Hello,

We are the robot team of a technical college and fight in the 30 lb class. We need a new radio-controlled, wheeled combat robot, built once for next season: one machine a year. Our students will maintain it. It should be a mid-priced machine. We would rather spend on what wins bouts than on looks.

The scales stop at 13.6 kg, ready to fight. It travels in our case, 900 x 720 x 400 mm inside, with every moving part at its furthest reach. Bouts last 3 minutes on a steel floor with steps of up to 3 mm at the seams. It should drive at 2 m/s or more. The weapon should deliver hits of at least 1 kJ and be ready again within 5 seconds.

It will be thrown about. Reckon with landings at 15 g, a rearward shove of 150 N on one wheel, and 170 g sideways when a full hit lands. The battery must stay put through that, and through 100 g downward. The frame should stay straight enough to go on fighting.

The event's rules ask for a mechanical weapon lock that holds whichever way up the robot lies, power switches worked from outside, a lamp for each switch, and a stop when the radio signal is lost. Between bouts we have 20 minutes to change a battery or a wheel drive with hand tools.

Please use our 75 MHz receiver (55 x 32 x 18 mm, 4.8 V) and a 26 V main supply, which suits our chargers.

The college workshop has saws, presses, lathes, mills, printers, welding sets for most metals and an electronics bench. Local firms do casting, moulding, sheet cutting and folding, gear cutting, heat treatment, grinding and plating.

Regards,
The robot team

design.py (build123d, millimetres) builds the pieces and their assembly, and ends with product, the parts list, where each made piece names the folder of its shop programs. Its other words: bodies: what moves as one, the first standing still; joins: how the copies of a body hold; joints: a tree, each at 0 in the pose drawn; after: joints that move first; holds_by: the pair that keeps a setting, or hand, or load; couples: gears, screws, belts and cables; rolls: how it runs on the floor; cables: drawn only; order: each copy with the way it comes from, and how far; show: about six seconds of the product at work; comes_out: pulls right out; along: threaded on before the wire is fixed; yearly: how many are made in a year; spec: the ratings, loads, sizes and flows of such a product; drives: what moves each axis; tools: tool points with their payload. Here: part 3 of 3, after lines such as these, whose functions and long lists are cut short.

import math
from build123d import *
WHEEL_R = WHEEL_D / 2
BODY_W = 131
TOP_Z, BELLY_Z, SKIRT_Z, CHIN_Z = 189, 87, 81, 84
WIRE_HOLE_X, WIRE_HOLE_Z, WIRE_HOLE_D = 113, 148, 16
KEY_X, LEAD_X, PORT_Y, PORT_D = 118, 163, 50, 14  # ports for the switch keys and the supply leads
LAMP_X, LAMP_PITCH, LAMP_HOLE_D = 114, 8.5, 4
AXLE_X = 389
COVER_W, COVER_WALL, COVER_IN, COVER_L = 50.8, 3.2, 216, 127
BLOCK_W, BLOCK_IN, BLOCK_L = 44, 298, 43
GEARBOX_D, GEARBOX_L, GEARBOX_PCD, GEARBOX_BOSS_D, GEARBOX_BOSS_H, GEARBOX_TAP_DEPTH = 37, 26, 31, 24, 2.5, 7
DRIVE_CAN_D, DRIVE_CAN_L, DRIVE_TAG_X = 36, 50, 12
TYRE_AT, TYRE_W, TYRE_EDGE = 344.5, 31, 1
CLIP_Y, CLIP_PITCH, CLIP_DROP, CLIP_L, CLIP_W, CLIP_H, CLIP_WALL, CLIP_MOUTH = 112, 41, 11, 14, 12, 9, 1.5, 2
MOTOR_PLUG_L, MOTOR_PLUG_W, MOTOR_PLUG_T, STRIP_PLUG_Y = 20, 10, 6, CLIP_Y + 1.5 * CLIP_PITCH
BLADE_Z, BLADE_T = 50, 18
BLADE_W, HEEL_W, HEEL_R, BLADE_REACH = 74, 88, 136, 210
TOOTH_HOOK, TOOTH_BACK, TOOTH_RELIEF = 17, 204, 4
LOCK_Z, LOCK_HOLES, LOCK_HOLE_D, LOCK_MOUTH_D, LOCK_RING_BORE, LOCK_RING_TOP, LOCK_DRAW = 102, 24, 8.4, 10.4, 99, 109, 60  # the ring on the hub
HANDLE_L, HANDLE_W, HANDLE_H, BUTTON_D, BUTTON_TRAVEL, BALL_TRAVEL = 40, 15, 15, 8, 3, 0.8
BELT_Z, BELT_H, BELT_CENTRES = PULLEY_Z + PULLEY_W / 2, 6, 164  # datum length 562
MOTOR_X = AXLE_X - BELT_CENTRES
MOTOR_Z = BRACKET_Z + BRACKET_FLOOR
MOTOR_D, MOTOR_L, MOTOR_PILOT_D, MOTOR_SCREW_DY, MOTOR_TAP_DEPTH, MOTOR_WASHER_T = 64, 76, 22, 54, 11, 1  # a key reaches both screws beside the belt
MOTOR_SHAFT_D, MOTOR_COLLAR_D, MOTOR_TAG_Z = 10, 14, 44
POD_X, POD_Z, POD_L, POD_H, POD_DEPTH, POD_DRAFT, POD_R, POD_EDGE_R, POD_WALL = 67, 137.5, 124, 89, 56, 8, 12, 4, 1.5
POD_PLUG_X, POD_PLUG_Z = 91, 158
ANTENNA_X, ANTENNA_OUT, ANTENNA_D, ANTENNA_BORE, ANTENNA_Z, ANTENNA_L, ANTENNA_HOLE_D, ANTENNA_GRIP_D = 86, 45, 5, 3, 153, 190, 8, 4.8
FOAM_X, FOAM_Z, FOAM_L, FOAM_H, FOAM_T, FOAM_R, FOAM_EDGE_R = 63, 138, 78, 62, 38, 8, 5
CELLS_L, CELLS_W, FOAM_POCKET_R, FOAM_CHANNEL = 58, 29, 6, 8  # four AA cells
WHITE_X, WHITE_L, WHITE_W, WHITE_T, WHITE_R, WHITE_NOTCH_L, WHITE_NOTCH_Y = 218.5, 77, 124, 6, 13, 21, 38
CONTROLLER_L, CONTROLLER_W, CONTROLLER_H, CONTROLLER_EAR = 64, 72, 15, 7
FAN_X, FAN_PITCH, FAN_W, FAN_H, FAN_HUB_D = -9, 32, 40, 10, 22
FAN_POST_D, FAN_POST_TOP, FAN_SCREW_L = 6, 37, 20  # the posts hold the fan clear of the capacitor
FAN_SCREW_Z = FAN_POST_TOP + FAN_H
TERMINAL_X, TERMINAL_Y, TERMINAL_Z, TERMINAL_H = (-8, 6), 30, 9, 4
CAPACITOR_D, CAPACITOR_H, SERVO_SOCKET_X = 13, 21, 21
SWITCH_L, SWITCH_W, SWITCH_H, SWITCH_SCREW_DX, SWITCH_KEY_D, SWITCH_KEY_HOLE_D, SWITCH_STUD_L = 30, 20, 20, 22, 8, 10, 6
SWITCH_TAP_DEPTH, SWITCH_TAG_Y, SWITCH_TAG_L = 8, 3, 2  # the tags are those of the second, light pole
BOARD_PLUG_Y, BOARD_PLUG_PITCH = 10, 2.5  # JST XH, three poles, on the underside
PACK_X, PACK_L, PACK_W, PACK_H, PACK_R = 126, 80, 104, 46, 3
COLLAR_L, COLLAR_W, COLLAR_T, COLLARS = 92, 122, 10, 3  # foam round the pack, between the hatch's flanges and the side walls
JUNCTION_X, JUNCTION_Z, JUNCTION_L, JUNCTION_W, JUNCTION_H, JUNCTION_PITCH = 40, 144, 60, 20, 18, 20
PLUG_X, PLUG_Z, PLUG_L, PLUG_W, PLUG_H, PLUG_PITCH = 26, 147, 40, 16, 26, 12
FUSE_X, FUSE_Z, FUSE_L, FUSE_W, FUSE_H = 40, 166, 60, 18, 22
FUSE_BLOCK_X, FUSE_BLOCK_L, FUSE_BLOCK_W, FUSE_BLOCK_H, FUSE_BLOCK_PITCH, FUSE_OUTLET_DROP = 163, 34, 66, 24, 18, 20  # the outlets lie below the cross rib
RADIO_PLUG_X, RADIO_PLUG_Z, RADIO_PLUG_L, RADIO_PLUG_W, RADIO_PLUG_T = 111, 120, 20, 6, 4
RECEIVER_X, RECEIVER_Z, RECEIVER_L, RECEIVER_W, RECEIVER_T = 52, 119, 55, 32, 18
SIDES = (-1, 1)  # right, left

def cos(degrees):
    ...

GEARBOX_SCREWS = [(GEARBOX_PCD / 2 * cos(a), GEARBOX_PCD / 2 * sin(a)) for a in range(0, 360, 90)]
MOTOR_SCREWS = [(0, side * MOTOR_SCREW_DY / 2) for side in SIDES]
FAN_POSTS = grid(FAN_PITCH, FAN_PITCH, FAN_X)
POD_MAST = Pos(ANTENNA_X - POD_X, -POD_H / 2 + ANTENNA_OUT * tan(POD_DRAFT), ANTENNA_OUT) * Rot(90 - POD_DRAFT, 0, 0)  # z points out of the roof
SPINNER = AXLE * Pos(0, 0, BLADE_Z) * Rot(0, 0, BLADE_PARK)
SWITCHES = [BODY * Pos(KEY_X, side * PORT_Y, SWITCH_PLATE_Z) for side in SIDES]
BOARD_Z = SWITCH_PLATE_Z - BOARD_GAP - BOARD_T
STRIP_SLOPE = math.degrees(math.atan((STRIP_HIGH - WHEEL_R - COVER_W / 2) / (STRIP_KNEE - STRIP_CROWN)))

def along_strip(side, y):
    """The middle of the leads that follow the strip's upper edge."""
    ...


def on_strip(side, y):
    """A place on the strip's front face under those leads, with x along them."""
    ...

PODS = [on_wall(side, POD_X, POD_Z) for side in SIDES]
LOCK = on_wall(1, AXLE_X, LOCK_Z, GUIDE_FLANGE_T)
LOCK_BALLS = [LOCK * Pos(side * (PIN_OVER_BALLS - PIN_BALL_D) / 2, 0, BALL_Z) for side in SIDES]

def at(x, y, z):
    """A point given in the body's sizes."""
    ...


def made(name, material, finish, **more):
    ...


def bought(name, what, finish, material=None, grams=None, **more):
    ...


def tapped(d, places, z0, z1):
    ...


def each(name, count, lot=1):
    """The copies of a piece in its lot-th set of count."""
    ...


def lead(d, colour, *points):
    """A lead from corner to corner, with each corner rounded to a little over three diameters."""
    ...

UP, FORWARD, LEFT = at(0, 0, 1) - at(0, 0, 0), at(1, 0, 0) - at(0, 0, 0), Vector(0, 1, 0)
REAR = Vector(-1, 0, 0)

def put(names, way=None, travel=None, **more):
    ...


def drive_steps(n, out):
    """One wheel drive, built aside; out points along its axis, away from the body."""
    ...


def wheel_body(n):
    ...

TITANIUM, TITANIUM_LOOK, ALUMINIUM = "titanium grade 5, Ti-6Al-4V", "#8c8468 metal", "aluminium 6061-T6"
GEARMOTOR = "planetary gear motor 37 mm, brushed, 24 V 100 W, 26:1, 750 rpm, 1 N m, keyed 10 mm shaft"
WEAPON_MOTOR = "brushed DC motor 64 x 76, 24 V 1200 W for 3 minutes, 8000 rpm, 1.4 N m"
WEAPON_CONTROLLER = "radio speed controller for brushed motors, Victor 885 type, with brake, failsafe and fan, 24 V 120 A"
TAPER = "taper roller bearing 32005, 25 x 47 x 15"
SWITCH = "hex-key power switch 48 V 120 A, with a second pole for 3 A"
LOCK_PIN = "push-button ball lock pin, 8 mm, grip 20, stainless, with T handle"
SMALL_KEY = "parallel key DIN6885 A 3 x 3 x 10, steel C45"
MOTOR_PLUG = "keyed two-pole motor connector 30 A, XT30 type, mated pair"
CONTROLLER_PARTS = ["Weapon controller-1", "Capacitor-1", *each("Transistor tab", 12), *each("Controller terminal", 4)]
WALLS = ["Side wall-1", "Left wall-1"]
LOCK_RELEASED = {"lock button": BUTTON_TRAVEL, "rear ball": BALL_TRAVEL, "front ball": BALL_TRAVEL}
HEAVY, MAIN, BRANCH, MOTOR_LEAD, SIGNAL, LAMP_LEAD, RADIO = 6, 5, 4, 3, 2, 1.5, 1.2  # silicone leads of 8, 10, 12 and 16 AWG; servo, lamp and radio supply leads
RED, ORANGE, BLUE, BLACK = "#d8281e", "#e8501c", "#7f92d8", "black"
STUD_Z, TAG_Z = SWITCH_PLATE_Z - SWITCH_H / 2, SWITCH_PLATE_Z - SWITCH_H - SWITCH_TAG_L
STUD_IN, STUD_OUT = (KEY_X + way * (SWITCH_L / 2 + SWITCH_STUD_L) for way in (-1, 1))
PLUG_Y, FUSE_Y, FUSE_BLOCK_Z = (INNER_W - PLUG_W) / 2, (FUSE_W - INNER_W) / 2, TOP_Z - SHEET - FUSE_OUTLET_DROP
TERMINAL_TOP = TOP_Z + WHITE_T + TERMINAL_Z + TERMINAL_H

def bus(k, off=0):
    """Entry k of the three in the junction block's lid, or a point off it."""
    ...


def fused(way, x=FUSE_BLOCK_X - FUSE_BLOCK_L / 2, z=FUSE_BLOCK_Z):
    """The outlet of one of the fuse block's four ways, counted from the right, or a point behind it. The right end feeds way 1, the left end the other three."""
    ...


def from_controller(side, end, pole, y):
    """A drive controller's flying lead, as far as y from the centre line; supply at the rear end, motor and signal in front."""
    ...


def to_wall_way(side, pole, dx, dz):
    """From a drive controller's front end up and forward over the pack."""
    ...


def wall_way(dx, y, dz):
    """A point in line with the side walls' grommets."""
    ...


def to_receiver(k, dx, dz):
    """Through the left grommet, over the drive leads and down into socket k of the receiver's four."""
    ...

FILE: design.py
def drive_leads(side, pole):
    """One pole of a gearmotor in three lengths: controller to pod plug, through the pod and along the strip to the motor plug, and the motor's own tail; pole 1 is red."""
    colour, lift, exit_z = RED if pole > 0 else BLUE, Vector(0, 0, 1.8 * pole), POD_Z - 1.8 * pole
    plug_y, plug_z = side * (BODY_W / 2 + POD_DEPTH - POD_WALL - MOTOR_PLUG_T / 2), POD_PLUG_Z - 2.5 * pole
    inner, outer = ((on_strip(side, STRIP_PLUG_Y) * Pos(end * side * MOTOR_PLUG_L / 2, -1.8 * pole * cos(STRIP_SLOPE), MOTOR_PLUG_T / 2)).position for end in SIDES)
    tag, bend = Vector(pole * DRIVE_TAG_X, side * (BLOCK_IN - GEARBOX_L - DRIVE_CAN_L - 5), WHEEL_R), side * (COVER_IN - 11)
    if side < 0:
        loop = [Vector(48 + 8 * pole, bend + 8 * pole, 57 + 4 * pole), Vector(48 + 8 * pole, bend, WHEEL_R - 2 * pole - 4), Vector(tag.X, bend + 2, WHEEL_R - 4 * pole)]
    else:
        loop = [Vector(-9 - 9 * pole, bend + 8, 108), Vector(15 - 9 * pole, bend + 4, 108), Vector(tag.X, bend - 3 + 3 * pole, WHEEL_R)]
    return [
        lead(MOTOR_LEAD, colour, *to_wall_way(side, pole, -2 * pole, -2.5), wall_way(-2 * pole, side * 94, -2.5),
             at(WIRE_HOLE_X - 2 * pole, plug_y, plug_z), at(POD_PLUG_X + MOTOR_PLUG_L / 2, plug_y, plug_z)),
        lead(MOTOR_LEAD, colour, at(POD_PLUG_X - MOTOR_PLUG_L / 2, plug_y, plug_z), at(71 + 2 * pole, plug_y, plug_z), at(55 + 3 * pole, side * 114, 121 - 7 * pole),
             at(20, side * 110, exit_z), at(19, side * 88, exit_z), at(-8, side * 91.5, exit_z), along_strip(side, CLIP_Y - 15) - lift, inner),
        lead(MOTOR_LEAD, colour, outer, along_strip(side, COVER_IN - 4 + 2 * pole * side) - lift, *loop, tag)]


def radio_lead(apart):
    """From the radio plug's lower end, round the drive leads and into the body."""
    x, y = RADIO_PLUG_X + apart, -(BODY_W + RADIO_PLUG_T) / 2
    return [at(x, y, RADIO_PLUG_Z - RADIO_PLUG_L / 2), at(x, y, 104), at(119.5 + apart, -84, 104), at(119.5 + apart, -84, WIRE_HOLE_Z + 3.6), wall_way(1.4 + apart, -70, 3.6)]


# Rails and what hangs on them:
#   battery rail  26 V, 130 A at most for seconds: 200 A pack, 150 A plug, 125 A main fuse, 8 AWG leads, both switches' inputs; all returns meet on the junction block
#   weapon rail   26 V, 55 A (90 A while the belt slips in a hit): right switch, weapon controller and its fan, two 10 AWG leads to the weapon motor; 1 A fuse (way 1), two weapon lamps
#   drive rail    26 V, 2 x 5 A at wheel slip (2 x 20 A stalled): left switch, a 20 A fuse to each drive controller (ways 2 and 4), two 16 AWG leads and two plugs to each gearmotor; 1 A fuse (way 3), drive lamp
#   radio rail    4.8 V, 0.1 A: receiver battery, radio plug, the left switch's second pole, receiver, one servo lead to each of the three controllers
# The two switches are the stop: they cut weapon, drives, lamps and radio. The controllers stop their motors when the pulses fail. There are no encoders, and all three controllers brake their motors, electrically.
# The transmitter ramps the weapon's throttle over 3 seconds, which takes 2.4 N m and 41 A, so the belt grips while the blade runs up.
# Leads end in crimped ring terminals under lids or heat-shrink sleeves, or are soldered to tags; they are drawn to their terminals without these
CABLES = [
    # battery rail; the plug is parted through the open rear before the hatch drops
    *[lead(HEAVY, colour, *[at(x, 44, 129 + 3.5 * pole) for x in (PACK_X - PACK_L / 2, 75 + pole)],
           *[at(x, PLUG_Y, PLUG_Z + pole * PLUG_PITCH / 2) for x in (57 + 2 * pole, PLUG_X + PLUG_L / 2)]) for colour, pole in ((ORANGE, 1), (BLACK, -1))],
    *[lead(HEAVY, colour, *[at(x, PLUG_Y, PLUG_Z + pole * PLUG_PITCH / 2) for x in (PLUG_X - PLUG_L / 2, -14)], at(-14, FUSE_Y, z), at(end, FUSE_Y, z))
      for colour, pole, end, z in ((ORANGE, 1, FUSE_X - FUSE_L / 2, FUSE_Z), (BLACK, -1, JUNCTION_X - JUNCTION_L / 2, JUNCTION_Z))],
    lead(HEAVY, ORANGE, at(FUSE_X + FUSE_L / 2, FUSE_Y, FUSE_Z), at(STUD_IN, -PORT_Y, STUD_Z)),
    lead(MAIN, ORANGE, at(STUD_IN + 3, 3 - PORT_Y, STUD_Z), at(88, -20, STUD_Z), at(88, 20, STUD_Z), at(STUD_IN + 3, PORT_Y - 3, STUD_Z)),
    # weapon rail
    lead(MAIN, RED, at(STUD_OUT, -PORT_Y, STUD_Z), at(LEAD_X, -PORT_Y - 3, STUD_Z), at(LEAD_X, -PORT_Y - 3, 203), at(217, -PORT_Y - 3, 203),
         at(WHITE_X + TERMINAL_X[1], -TERMINAL_Y, TERMINAL_TOP)),
    lead(MAIN, BLACK, *[at(x, FUSE_Y, JUNCTION_Z) for x in (JUNCTION_X + JUNCTION_L / 2, 79)], at(96, -30, 155.5), at(LEAD_X, 3 - PORT_Y, 155), at(LEAD_X, 3 - PORT_Y, 203),
         at(205, 3 - PORT_Y, 204), at(WHITE_X + TERMINAL_X[0], -TERMINAL_Y, TERMINAL_TOP)),
    *[lead(MAIN, colour, at(WHITE_X + x, TERMINAL_Y, TERMINAL_TOP), at(down, PORT_Y - 1, TERMINAL_TOP + 2), at(down, PORT_Y - 1, 175), at(down, MOTOR_D / 2 + 12, MOTOR_Z + MOTOR_TAG_Z))
      for colour, x, down in zip((BLACK, RED), TERMINAL_X, (WHITE_X - 2.8, WHITE_X + 2.8))],
    # the fan's leads; a 1 A fuse is soldered into the red one, under its sleeve
    *[lead(1, colour, *[at(WHITE_X + x, y, TOP_Z + WHITE_T + FAN_POST_TOP + FAN_H / 2) for y in (-FAN_W / 2, 2 - TERMINAL_Y)], at(WHITE_X + x, 2 - TERMINAL_Y, TERMINAL_TOP))
      for colour, x in zip((BLACK, RED), TERMINAL_X)],
    lead(BRANCH, RED, at(STUD_OUT - 3, 3 - PORT_Y, STUD_Z), at(144, -40, STUD_Z), at(153, -FUSE_BLOCK_W / 2, STUD_Z)),
    # drive rail
    lead(MAIN, ORANGE, at(STUD_OUT, PORT_Y, STUD_Z), at(FUSE_BLOCK_X, PORT_Y, STUD_Z), at(FUSE_BLOCK_X, FUSE_BLOCK_W / 2, STUD_Z)),
    *[lead(MOTOR_LEAD, ORANGE, *from_controller(side, -1, 1, 24), at(-6, side * 14, 150), at(2, side * 20, 180), fused(way, 58, 176), fused(way, 78, 161), fused(way))
      for side, way in zip(SIDES, (2, 4))],
    *[lead(MOTOR_LEAD, BLACK, *from_controller(side, -1, -1, 12), bus(k, 32), bus(k)) for side, k in zip(SIDES, (-1, 0))],
    *[length for side in SIDES for pole in SIDES for length in drive_leads(side, pole)],
    # three-core servo leads, the receiver's supply and its antenna
    *[lead(SIGNAL, BLACK, *to_wall_way(side, 0, dx, dz), *to_receiver(k, dx, dz)) for k, (side, dx, dz) in enumerate(((1, -3.5, 1.5), (-1, -1.2, 3.6)))],
    lead(SIGNAL, BLACK, at(WHITE_X + SERVO_SOCKET_X, CONTROLLER_W / 2 - 4, 203), at(WHITE_X + SERVO_SOCKET_X, PORT_Y + 4, 203), at(WHITE_X, PORT_Y + 4, 203),
         at(WHITE_X, PORT_Y + 4, 178), at(212, 58, 171), at(172, 58, 171), wall_way(30, 50, 0), wall_way(3.5, 50, 1.5), *to_receiver(3, 3.5, 1.5)),
    *[lead(RADIO, colour, at(FOAM_X + CELLS_L / 2, -71, FOAM_Z + 2 * apart), at(RADIO_PLUG_X + apart, -69, FOAM_Z + 2 * apart),
           at(RADIO_PLUG_X + apart, -(BODY_W + RADIO_PLUG_T) / 2, RADIO_PLUG_Z + RADIO_PLUG_L / 2)) for colour, apart in ((RED, 0.7), (BLACK, -0.7))],
    lead(RADIO, RED, *radio_lead(0.7), wall_way(2.1, 20, 3.6), *[at(KEY_X, PORT_Y - SWITCH_TAG_Y, z) for z in (WIRE_HOLE_Z + 3.6, TAG_Z)]),
    lead(RADIO, RED, *[at(KEY_X, PORT_Y + SWITCH_TAG_Y, z) for z in (TAG_Z, WIRE_HOLE_Z + 3.6)], wall_way(2.1, 60, 3.6), *to_receiver(2.25, 2.1, 3.6)),
    lead(RADIO, BLACK, *radio_lead(-0.7), *to_receiver(1.75, 0.7, 3.6)),
    lead(1, BLACK, at(70, 77, RECEIVER_Z + RECEIVER_W / 2), at(70, 77, 143), *[at(ANTENNA_X, BODY_W / 2 + ANTENNA_OUT, z) for z in (145, ANTENNA_Z + ANTENNA_L - 2)]),
    # lamps: weapon, return and drive
    *[lead(LAMP_LEAD, colour, *[at(LAMP_X + pole * BOARD_PLUG_PITCH, BOARD_PLUG_Y, z) for z in (BOARD_Z, 156)], *way) for pole, colour, way in (
        (-1, RED, [fused(1, 137, 156), fused(1, 137), fused(1)]), (0, BLACK, [at(104, 16, 156), at(62, -8, 158), at(60, -34, 156), bus(1)]),
        (1, RED, [at(137, 9, 156), fused(3, 137), fused(3)]))],
]

product = {
    "name": "Featherweight combat robot",
    "yearly": 1,
    "pieces": {
        **made("Side wall", TITANIUM, TITANIUM_LOOK), **made("Left wall", TITANIUM, TITANIUM_LOOK), **made("Top plate", TITANIUM, TITANIUM_LOOK),
        **made("Nose plate", TITANIUM, TITANIUM_LOOK), **made("Rear plate", TITANIUM, TITANIUM_LOOK), **made("Cross rib", TITANIUM, TITANIUM_LOOK),
        **made("Axle support", TITANIUM, TITANIUM_LOOK), **made("Belly lug", TITANIUM, TITANIUM_LOOK), **made("Nut bar", TITANIUM, TITANIUM_LOOK),
        **made("Nose tube", TITANIUM, "titanium"), **made("Lock guide", TITANIUM, "titanium"),
        **made("Rear strip", "spring steel", TITANIUM_LOOK),  # the wheels' spring: tempered strip, zinc plated and olive passivated
        **made("Belly cover", "aluminium 5052-H32", "aluminium"), **made("Battery hatch", "aluminium 5052-H32", "aluminium"),
        **made("Controller hood", "aluminium 5052-H32", "aluminium"),
        **made("Motor cover", ALUMINIUM, "aluminium"), **made("Bearing block", ALUMINIUM, "aluminium"),
        **made("Wheel shaft", "steel C45", "steel"), **made("Bearing spacer", "steel C45", "steel"), **made("Wheel hub", ALUMINIUM, "aluminium"),
        **made("Tyre", "rubber NR", "black rubber"), **made("Wheel cap", "steel C45", "blackened steel"),
        **made("Blade", "wear steel 450 HB", "blackened steel"), **made("Blade hub", "aluminium 7075-T6", "aluminium"),
        **made("Axle", "alloy steel 42CrMo4", "steel"), **made("Axle sleeve", "steel C45", "steel"), **made("Dust shield", "stainless steel 304", "stainless steel"),
        **made("Skid", "acetal (POM)", "black plastic"), **made("Motor bracket", ALUMINIUM, "aluminium"), **made("Motor pulley", "steel C45", "steel"),
        **made("Controller plate", "acetal (POM)", "white plastic"), **made("Switch plate", "acetal (POM)", "black plastic"), **made("Lamp board", "FR4", "green plastic"),

        **made("Right pod", "PC", "clear"), **made("Left pod", "PC", "clear"), **made("Antenna tube", "ABS", "#d8cc28 plastic"),
        **made("Foam wrap", "foam", "#f0dc48 plastic"), **made("Pad", "foam", "black rubber"), **made("Battery pad", "foam", "black rubber"),
        **made("Battery collar", "foam", "black rubber"),
        **bought("Gearbox", GEARMOTOR, "steel", "steel", 140, threads=tapped(3, GEARBOX_SCREWS, 0, -GEARBOX_TAP_DEPTH)),
        **bought("Drive motor", GEARMOTOR, "zinc steel", "steel", 200), **bought("Gearbox shaft", GEARMOTOR, "steel", "steel C45", 13),
        **bought("Weapon motor", WEAPON_MOTOR, "black paint", "steel", 1050, threads=tapped(5, MOTOR_SCREWS, 0, MOTOR_TAP_DEPTH)),
        **bought("Weapon rotor", WEAPON_MOTOR, "steel", "steel C45", 100),
        **bought("V-belt", "V-belt ZX cogged, 10 x 6, inside length 540", "black rubber", "rubber", 33, flexible=True),
        **bought("Taper bearing cup", TAPER, "ground steel", "bearing steel 100Cr6", 36), **bought("Taper bearing cone", TAPER, "ground steel", "bearing steel 100Cr6", 74),
        **bought("Wheel bush", "flanged composite bush 15 x 17 x 12, flange 23", "tin-plated steel", "mild steel strip with sintered bronze and PTFE lining", 5.94),
        **bought("Lock pin", LOCK_PIN, "stainless steel", "stainless steel 304", 13.5), **bought("Lock handle", LOCK_PIN, "#e8501c plastic", "PA6", 8.5),
        **bought("Lock button", LOCK_PIN, "stainless steel", "stainless steel 304", 5), **bought("Lock ball", LOCK_PIN, "stainless steel", "stainless steel 420", 0.11),
        **bought("Wheel key", "parallel key DIN6885 A 4 x 4 x 16, steel C45", "steel", "steel C45", 1.9),
        **bought("Motor key", SMALL_KEY, "steel", "steel C45", 0.7), **bought("Gearbox key", SMALL_KEY, "steel", "steel C45", 0.7),
        **bought("Weapon controller", WEAPON_CONTROLLER, "#34363a plastic", "ABS", 85, threads=tapped(3, FAN_POSTS, FAN_POST_TOP, FAN_SCREW_Z - FAN_SCREW_L - 3)),
        **bought("Transistor tab", WEAPON_CONTROLLER, "tin", "copper", 1.5), **bought("Capacitor", WEAPON_CONTROLLER, "aluminium", "aluminium", 4),
        **bought("Controller terminal", WEAPON_CONTROLLER, "zinc steel", "brass", 2), **bought("Controller fan", WEAPON_CONTROLLER, "black plastic", "PA6", 18),
        **bought("Drive controller", "reversing radio speed controller with brake, failsafe and flying leads, 12 to 30 V 30 A", "black plastic", "aluminium", 55),
        **bought("Battery pack", "LiPo battery pack 25.9 V 3.7 Ah, 7 cells, 200 A peak, with protection board, thermistor and balance plug", "dark blue plastic", "lithium polymer cells", 700),
        **bought("Receiver battery", "NiMH receiver battery 4.8 V 2 Ah, 4 AA cells, with resettable fuse", "green plastic", "steel", 115),
        **bought("Radio plug", "keyed two-pole battery connector 3 A, mated pair", "red plastic", "PA6", 1),
        **bought("Receiver", "radio receiver 75 MHz, 4.8 V, with failsafe", "black plastic", "ABS", 30),
        **bought("Battery plug", "keyed two-pole power connector 150 A, mated pair", "white plastic", "PC", 35),
        **bought("Main fuse", "MIDI fuse 32 V 125 A in its covered holder", "black plastic", "PA6", 35),
        **bought("Fuse block", "covered blade fuse block 32 V, four ways on a bus split 1 + 3, with fuses of 1 A, 20 A, 1 A and 20 A in that order", "black plastic", "PA6", 55),
        **bought("Junction block", "covered junction block, one bar of five terminals, 150 A", "white plastic", "PA6", 50),
        **bought("Motor plug", MOTOR_PLUG, "red plastic", "PA6", 2), **bought("Pod plug", MOTOR_PLUG, "red plastic", "PA6", 2),
        **bought("Light pipe", "domed light pipe 9 long, for a 4 mm hole", "clear", "PC", 0.2),
        **bought("Power switch", SWITCH, "white plastic", "PA6", 28, threads=tapped(3, [(side * SWITCH_SCREW_DX / 2, 0) for side in SIDES], 0, -SWITCH_TAP_DEPTH)),
        **bought("Switch key screw", SWITCH, "blackened steel", "steel", 3),
        **bought("Battery strap", "hook-and-loop strap 15 x 250", "black fabric", "fabric", 4, flexible=True),
        **bought("Cable clip", "self-adhesive open cable clip 9 x 6, nylon", "black plastic", "PA6", 1),
        **bought("Wall grommet", "rubber grommet for a 16 mm hole, 16 x 12, 3 mm panel", "black rubber", "rubber", 1.4, flexible=True),
        **bought("Port grommet", "thin-wall rubber grommet for a 14 mm hole, 14 x 11.5, 3 mm panel", "black rubber", "rubber", 0.4, flexible=True),
        **bought("Pod grommet", "rubber grommet for a 12 mm hole, 12 x 8, 1.5 mm panel", "black rubber", "rubber", 0.9, flexible=True),
        **bought("Antenna grommet", "rubber antenna grommet 8 x 4.8 for a 5 mm tube, 1.5 mm panel", "black rubber", "rubber", 0.5, flexible=True),
        **bought("Board spacer", "round spacer M3 x 8, bore 3.2, outside 6, nylon", "white plastic", "PA6", 0.2),
        **bought("Pulley circlip", "shaft circlip DIN 471 10 x 1, groove 9.6 x 1.1", "blackened steel", "spring steel", 0.43),
        **bought("Axle washer", "spring lock washer M12, DIN 7980, square section, 12.2 x 18 x 2.5", "zinc steel", "spring steel", 2.3),
        **bought("Strip bolt", "ISO7380 M6x20", "zinc steel"), **bought("Strip washer", "ISO7089 M6", "zinc steel"), **bought("Strip nut", "ISO7040 M6", "zinc steel"),
        **bought("Cover screw", "ISO4762 M4x12", "blackened steel"), **bought("Block screw", "ISO10642 M4x12", "blackened steel"),
        **bought("Gearbox screw", "ISO4762 M3x35", "blackened steel"), **bought("Skid screw", "ISO4762 M4x10", "blackened steel"),
        **bought("Wheel screw", "ISO10642 M5x16", "zinc steel"), **bought("Blade bolt", "ISO4762 M8x35", "blackened steel"),
        **bought("Axle screw", "ISO4762 M12x35", "blackened steel"), **bought("Jack screw", "ISO4017 M6x35", "zinc steel"), **bought("Jack nut", "ISO4032 M6", "zinc steel"),
        **bought("Bracket bolt", "ISO7380 M6x16", "zinc steel"), **bought("Motor screw", "ISO7380 M5x16", "blackened steel"), **bought("Motor washer", "ISO7089 M5", "zinc steel"),
        **bought("Belly screw", "ISO7380 M4x8", "blackened steel"), **bought("Hood screw", "ISO7380 M4x8", "blackened steel"),
        **bought("Pod screw", "ISO7380 M3x5", "zinc steel"), **bought("Pod washer", "DIN137 M3", "zinc steel"),
        **bought("Plate screw", "ISO10642 M4x16", "blackened steel"), **bought("Plate nut", "ISO10511 M4", "zinc steel"),
        **bought("Controller screw", "ISO4762 M3x16", "zinc steel"), **bought("Fan screw", "ISO7045 M3x20", "blackened steel"),
        **bought("Top screw", "ISO4762 M4x12", "stainless steel"), **bought("Switch screw", "ISO10642 M3x14", "zinc steel"),
        **bought("Board screw", "ISO7380 M3x16", "zinc steel"),
    },
    "bodies": {
        "frame": ["Top plate-1"],
        "right wheel": wheel_body(1),
        "left wheel": wheel_body(2),
        "spinner": ["Blade-1", "Blade hub-1", *each("Blade bolt", 4), *each("Taper bearing cup", 2)],
        "weapon rotor": ["Weapon rotor-1", "Motor key-1", "Motor pulley-1", "Pulley circlip-1"],
        "lock pin": ["Lock pin-1", "Lock handle-1"],
        "lock button": ["Lock button-1"],
        "rear ball": ["Lock ball-1"],
        "front ball": ["Lock ball-2"],
        "weapon switch": ["Switch key screw-1"],
        "drive switch": ["Switch key screw-2"],
    },
    # Screws in metal threads go in with medium thread locker, except at the pods, which it would craze; it is not listed as a join
    "joins": [
        # TIG welds under argon, with Ti-6Al-4V filler
        *[[wall, f"{plate}-1", "weld"] for wall in WALLS for plate in ("Top plate", "Nose plate", "Rear plate", "Axle support", "Cross rib")],
        *[[wall, lug, "weld"] for n, wall in enumerate(WALLS, 1) for lug in each("Belly lug", 4, n)],
        *[["Nose tube-1", f"{plate}-1", "weld"] for plate in ("Top plate", "Nose plate", "Axle support")],
        ["Top plate-1", "Nose plate-1", "weld"], ["Top plate-1", "Cross rib-1", "weld"], ["Axle support-1", "Nose plate-1", "weld"], ["Lock guide-1", "Left wall-1", "weld"],
        *[[cup, "Blade hub-1", "press"] for cup in each("Taper bearing cup", 2)],
        *[[bush, f"Bearing block-{n}", "press"] for n in (1, 2) for bush in each("Wheel bush", 2, n)],
        *[[f"Tyre-{n}", f"Wheel hub-{n}", "glue"] for n in (1, 2)], *[[pipe, "Top plate-1", "glue"] for pipe in each("Light pipe", 3)],
        ["Antenna tube-1", "Antenna grommet-1", "press"], ["Pulley circlip-1", "Weapon rotor-1", "snap"],
        # double-sided tape; each plug is stuck down by its fixed half only
        *[[piece, "Rear strip-1", "glue"] for piece in each("Cable clip", 6) + each("Motor plug", 2)],
        ["Pod plug-1", "Right pod-1", "glue"], ["Pod plug-2", "Left pod-1", "glue"], ["Fuse block-1", "Top plate-1", "glue"],
        *[[f"Pad-{n}", other, "glue"] for n, wall in enumerate(WALLS, 1) for other in (wall, f"Drive controller-{n}")],
        ["Pad-3", "Left wall-1", "glue"], ["Pad-3", "Receiver-1", "glue"], ["Battery plug-1", "Left wall-1", "glue"],
        *[[f"{name}-1", "Side wall-1", "glue"] for name in ("Foam wrap", "Radio plug", "Junction block", "Main fuse")],
        *[[upper, lower, "glue"] for upper, lower in zip(["Battery pad-1", *each("Battery collar", COLLARS)], ["Battery hatch-1", "Battery pad-1", *each("Battery collar", COLLARS)])],
        # each end of a strap closes by hook and loop, over a lap of 45 that isn't drawn
        *[[strap, other, "tie"] for strap in each("Battery strap", 2) for other in ("Battery pack-1", "Battery hatch-1")],
    ],
    "joints": [
        {"name": "right wheel", "type": "hinge", "on": "frame", "moves": "right wheel", "at": [0, -TYRE_AT, WHEEL_R], "axis": LEFT},
        {"name": "left wheel", "type": "hinge", "on": "frame", "moves": "left wheel", "at": [0, TYRE_AT, WHEEL_R], "axis": LEFT},
        {"name": "weapon", "type": "hinge", "on": "frame", "moves": "spinner", "at": at(AXLE_X, 0, BELT_Z), "axis": -UP, "after": {"lock pin": LOCK_DRAW}},
        {"name": "weapon rotor", "type": "hinge", "on": "frame", "moves": "weapon rotor", "at": at(MOTOR_X, 0, BELT_Z), "axis": -UP},
        {"name": "lock pin", "type": "slide", "on": "frame", "moves": "lock pin", "at": LOCK.position, "axis": LEFT, "range": [0, LOCK_DRAW], "comes_out": True,
         "after": LOCK_RELEASED, "holds_by": ["Lock ball-1", "Blade hub-1"]},
        {"name": "lock button", "type": "slide", "on": "lock pin", "moves": "lock button", "at": LOCK.position, "axis": -LEFT, "range": [0, BUTTON_TRAVEL]},
        *[{"name": name, "type": "slide", "on": "lock pin", "moves": name, "at": place.position, "axis": way, "range": [0, BALL_TRAVEL], "after": {"lock button": BUTTON_TRAVEL}}
          for name, place, way in zip(("rear ball", "front ball"), LOCK_BALLS, (FORWARD, -FORWARD))],
        # each key screw runs four turns on a thread inside its switch
        *[{"name": name, "type": "hinge", "on": "frame", "moves": name, "at": place.position, "axis": UP, "holds_by": [f"Power switch-{n}", f"Switch key screw-{n}"]}
          for n, name, place in zip((1, 2), ("weapon switch", "drive switch"), SWITCHES)],
    ],
    "couples": [{"follows": "weapon rotor", "drive": "weapon", "between": ["Motor pulley-1", "Blade hub-1"], "belt": "V-belt-1"}],
    "drives": [
        {"joint": "right wheel", "by": ["Gearbox-1", "Gearbox shaft-1"], "rated": 1, "peak": 4, "speed": 4500},
        {"joint": "left wheel", "by": ["Gearbox-2", "Gearbox shaft-2"], "rated": 1, "peak": 4, "speed": 4500},
        {"joint": "weapon", "by": ["Weapon motor-1", "Weapon rotor-1"], "rated": 3.6, "peak": 6, "speed": 18000},  # the jack screw sets the belt to slip at the peak
    ],
    "tools": [{"on": "Blade-1", "at": (SPINNER * Pos(2 - BLADE_REACH, TOOTH_HOOK - 1, BLADE_T / 2)).position, "payload_kg": 0}],
    "rolls": {"along": [1, 0, 0], "wheels": [["right wheel", "Tyre-1"], ["left wheel", "Tyre-2"]]},
    "cables": CABLES,
    "order": [
        put("Side wall-1"), put(each("Belly lug", 4, 1), LEFT, 30), put(["Rear plate-1", "Axle support-1", "Cross rib-1"], LEFT, 30),
        {"group": "left wall", "steps": [put("Left wall-1"), put(each("Belly lug", 4, 2), -LEFT, 30), put("Lock guide-1", LEFT, 15)]}, put("@left wall", LEFT, 40),
        put("Top plate-1", UP, 30), put("Nose plate-1", UP, 60), put("Nose tube-1", UP, 110),
        put("Rear strip-1", REAR, 30), put(each("Strip bolt", 10), -REAR, 30), put(each("Strip washer", 10), REAR, 25), put(each("Strip nut", 10), REAR, 25),
        put(each("Cable clip", 6) + each("Motor plug", 2), -REAR, 15),
        *drive_steps(1, -LEFT), *drive_steps(2, LEFT),
        put("Wall grommet-1", -LEFT, 15), put("Wall grommet-2", LEFT, 15), put(["Wall grommet-3", "Port grommet-1"], UP, 15),
        {"group": "switches", "steps": [
            put("Switch plate-1"), put(["Power switch-1", "Switch key screw-1"], -UP, 15), put(["Power switch-2", "Switch key screw-2"], -UP, 15), put(each("Switch screw", 4), UP, 20),
            put(each("Board spacer", 2), -UP, 15), put("Lamp board-1", -UP, 25), put(each("Board screw", 2), -UP, 25)]},
        put("@switches", -UP, 110), put(each("Top screw", 4), UP, 20), put(each("Light pipe", 3), UP, 15), put("Fuse block-1", -UP, 110),
        put("Controller plate-1", UP, 20), put(each("Plate screw", 2), UP, 25), put(each("Plate nut", 2), -UP, 110),
        put(CONTROLLER_PARTS, UP, 20), put(each("Controller screw", 2), UP, 50), put("Controller fan-1", UP, 20), put(each("Fan screw", 4), UP, 25),
        {"group": "weapon motor", "steps": [
            put("Motor bracket-1"), put(["Weapon motor-1", "Weapon rotor-1"], UP, 90), put(each("Motor washer", 2), -UP, 20), put(each("Motor screw", 2), -UP, 20),
            {"group": "jack", "steps": [put("Jack screw-1"), put("Jack nut-1", -FORWARD, 30)]}, put("@jack", FORWARD, 25),
            put("Motor key-1", FORWARD, 10), put("Motor pulley-1", -UP, 25), put("Pulley circlip-1", -UP, 10)]},
        put("@weapon motor", -UP, 110), put(each("Bracket bolt", 4, 1), -LEFT, 25), put(each("Bracket bolt", 4, 2), LEFT, 25),
        put(["Main fuse-1", "Junction block-1", "Pad-1"], path=[list(LEFT * 25), list(UP * -110)]), put("Drive controller-1", path=[list(LEFT * 25), list(UP * -60)]),
        put(["Battery plug-1", "Pad-2"], path=[list(LEFT * -25), list(UP * -110)]), put("Drive controller-2", path=[list(LEFT * -25), list(UP * -60)]),
        {"group": "blade", "steps": [
            put("Blade hub-1"), put("Taper bearing cup-1", -UP, 25), put("Taper bearing cup-2", UP, 35), put("Blade-1", -UP, 30), put(each("Blade bolt", 4), -UP, 50)]},
        {"group": "spinner", "steps": [  # the axle pilots each ring in turn
            put("Axle-1"), put("Dust shield-1", UP, 110), put("Taper bearing cone-1", UP, 110), put("Axle sleeve-1", UP, 90), put("@blade", UP, 115),
            put("Taper bearing cone-2", UP, 75), put("Dust shield-2", UP, 60)]},
        put("@spinner", -UP, 80), put("Axle washer-1", UP, 45), put("Axle screw-1", UP, 80), put("Skid-1", -UP, 15), put(each("Skid screw", 2), -UP, 20),
        put("V-belt-1", in_place="wound"),  # endless: it is looped over tooth and heel, and on to the pulleys with the motor slid forward
        {"group": "receiver battery", "steps": [put("Foam wrap-1"), put("Receiver battery-1", LEFT, 35)]}, put("@receiver battery", -LEFT, 20), put("Radio plug-1", -LEFT, 15),
        put("Pad-3", LEFT, 15), put("Receiver-1", LEFT, 15),
        {"group": "right pod", "steps": [put("Right pod-1"), put("Pod plug-1", LEFT, 60)]}, {"group": "left pod", "steps": [put("Left pod-1"), put("Pod plug-2", -LEFT, 60)]},
        put("@right pod", -LEFT, 50), put(each("Pod washer", 4, 1), -LEFT, 15), put(each("Pod screw", 4, 1), -LEFT, 15),
        put("@left pod", LEFT, 50), put(each("Pod washer", 4, 2), LEFT, 15), put(each("Pod screw", 4, 2), LEFT, 15),
        put(each("Pod grommet", 2), -FORWARD, 12), put("Antenna grommet-1", (PODS[1] * POD_MAST).z_axis.direction, 15), put("Antenna tube-1", UP, 40),
        put(["Lock pin-1", "Lock handle-1", "Lock button-1", *each("Lock ball", 2)], LEFT, LOCK_DRAW),  # with its button pressed
        put("Controller hood-1", UP, 70), put(each("Hood screw", 4), UP, 20),
        put("Belly cover-1", -UP, 20), put(each("Belly screw", 4, 1), -UP, 15),
        {"group": "battery", "steps": [
            put("Battery hatch-1"), put("Battery pad-1", UP, 50), *[put(collar, UP, 50) for collar in each("Battery collar", COLLARS)], put("Battery pack-1", UP, 50),
            put(each("Battery strap", 2), in_place="tied")]},
        put("@battery", -UP, 70), put(each("Belly screw", 4, 2), -UP, 15),
    ],
    "show": [
        {"move": {"drive switch": -1440, "weapon switch": -1440}, "seconds": 0.5},
        {"move": {"lock button": BUTTON_TRAVEL}, "seconds": 0.2},
        {"move": LOCK_RELEASED, "seconds": 0.1},
        {"move": {"lock pin": LOCK_DRAW}, "seconds": 0.7},
        {"move": {"weapon": 360}, "seconds": 1.5},
        {"move": {"weapon": 1440, "roll": 400}, "seconds": 2, "steady": True},
        {"move": {"weapon": 2520, "roll": 0}, "seconds": 2, "steady": True},
    ],
    "spec": {"grams": 13600, "volts": 26, "loads": [
        {"joint": "weapon", "newton_metres": 6}, {"joint": "right wheel", "newton_metres": 4}, {"joint": "left wheel", "newton_metres": 4},
        {"on": "Tyre-1", "newtons": 150, "way": REAR}, {"on": "Tyre-2", "newtons": 500, "way": [0, 0, 1]},  # a shove, and a landing at 15 g
        {"on": "Skid-1", "newtons": 1100, "way": [0, 0, 1]}, {"on": "Battery pack-1", "newtons": 700, "way": [0, 0, -1]},  # landings at 15 and 100 g
        {"on": "Battery pack-1", "newtons": 1200, "way": LEFT}]},  # the recoil of a full hit, 170 g
}
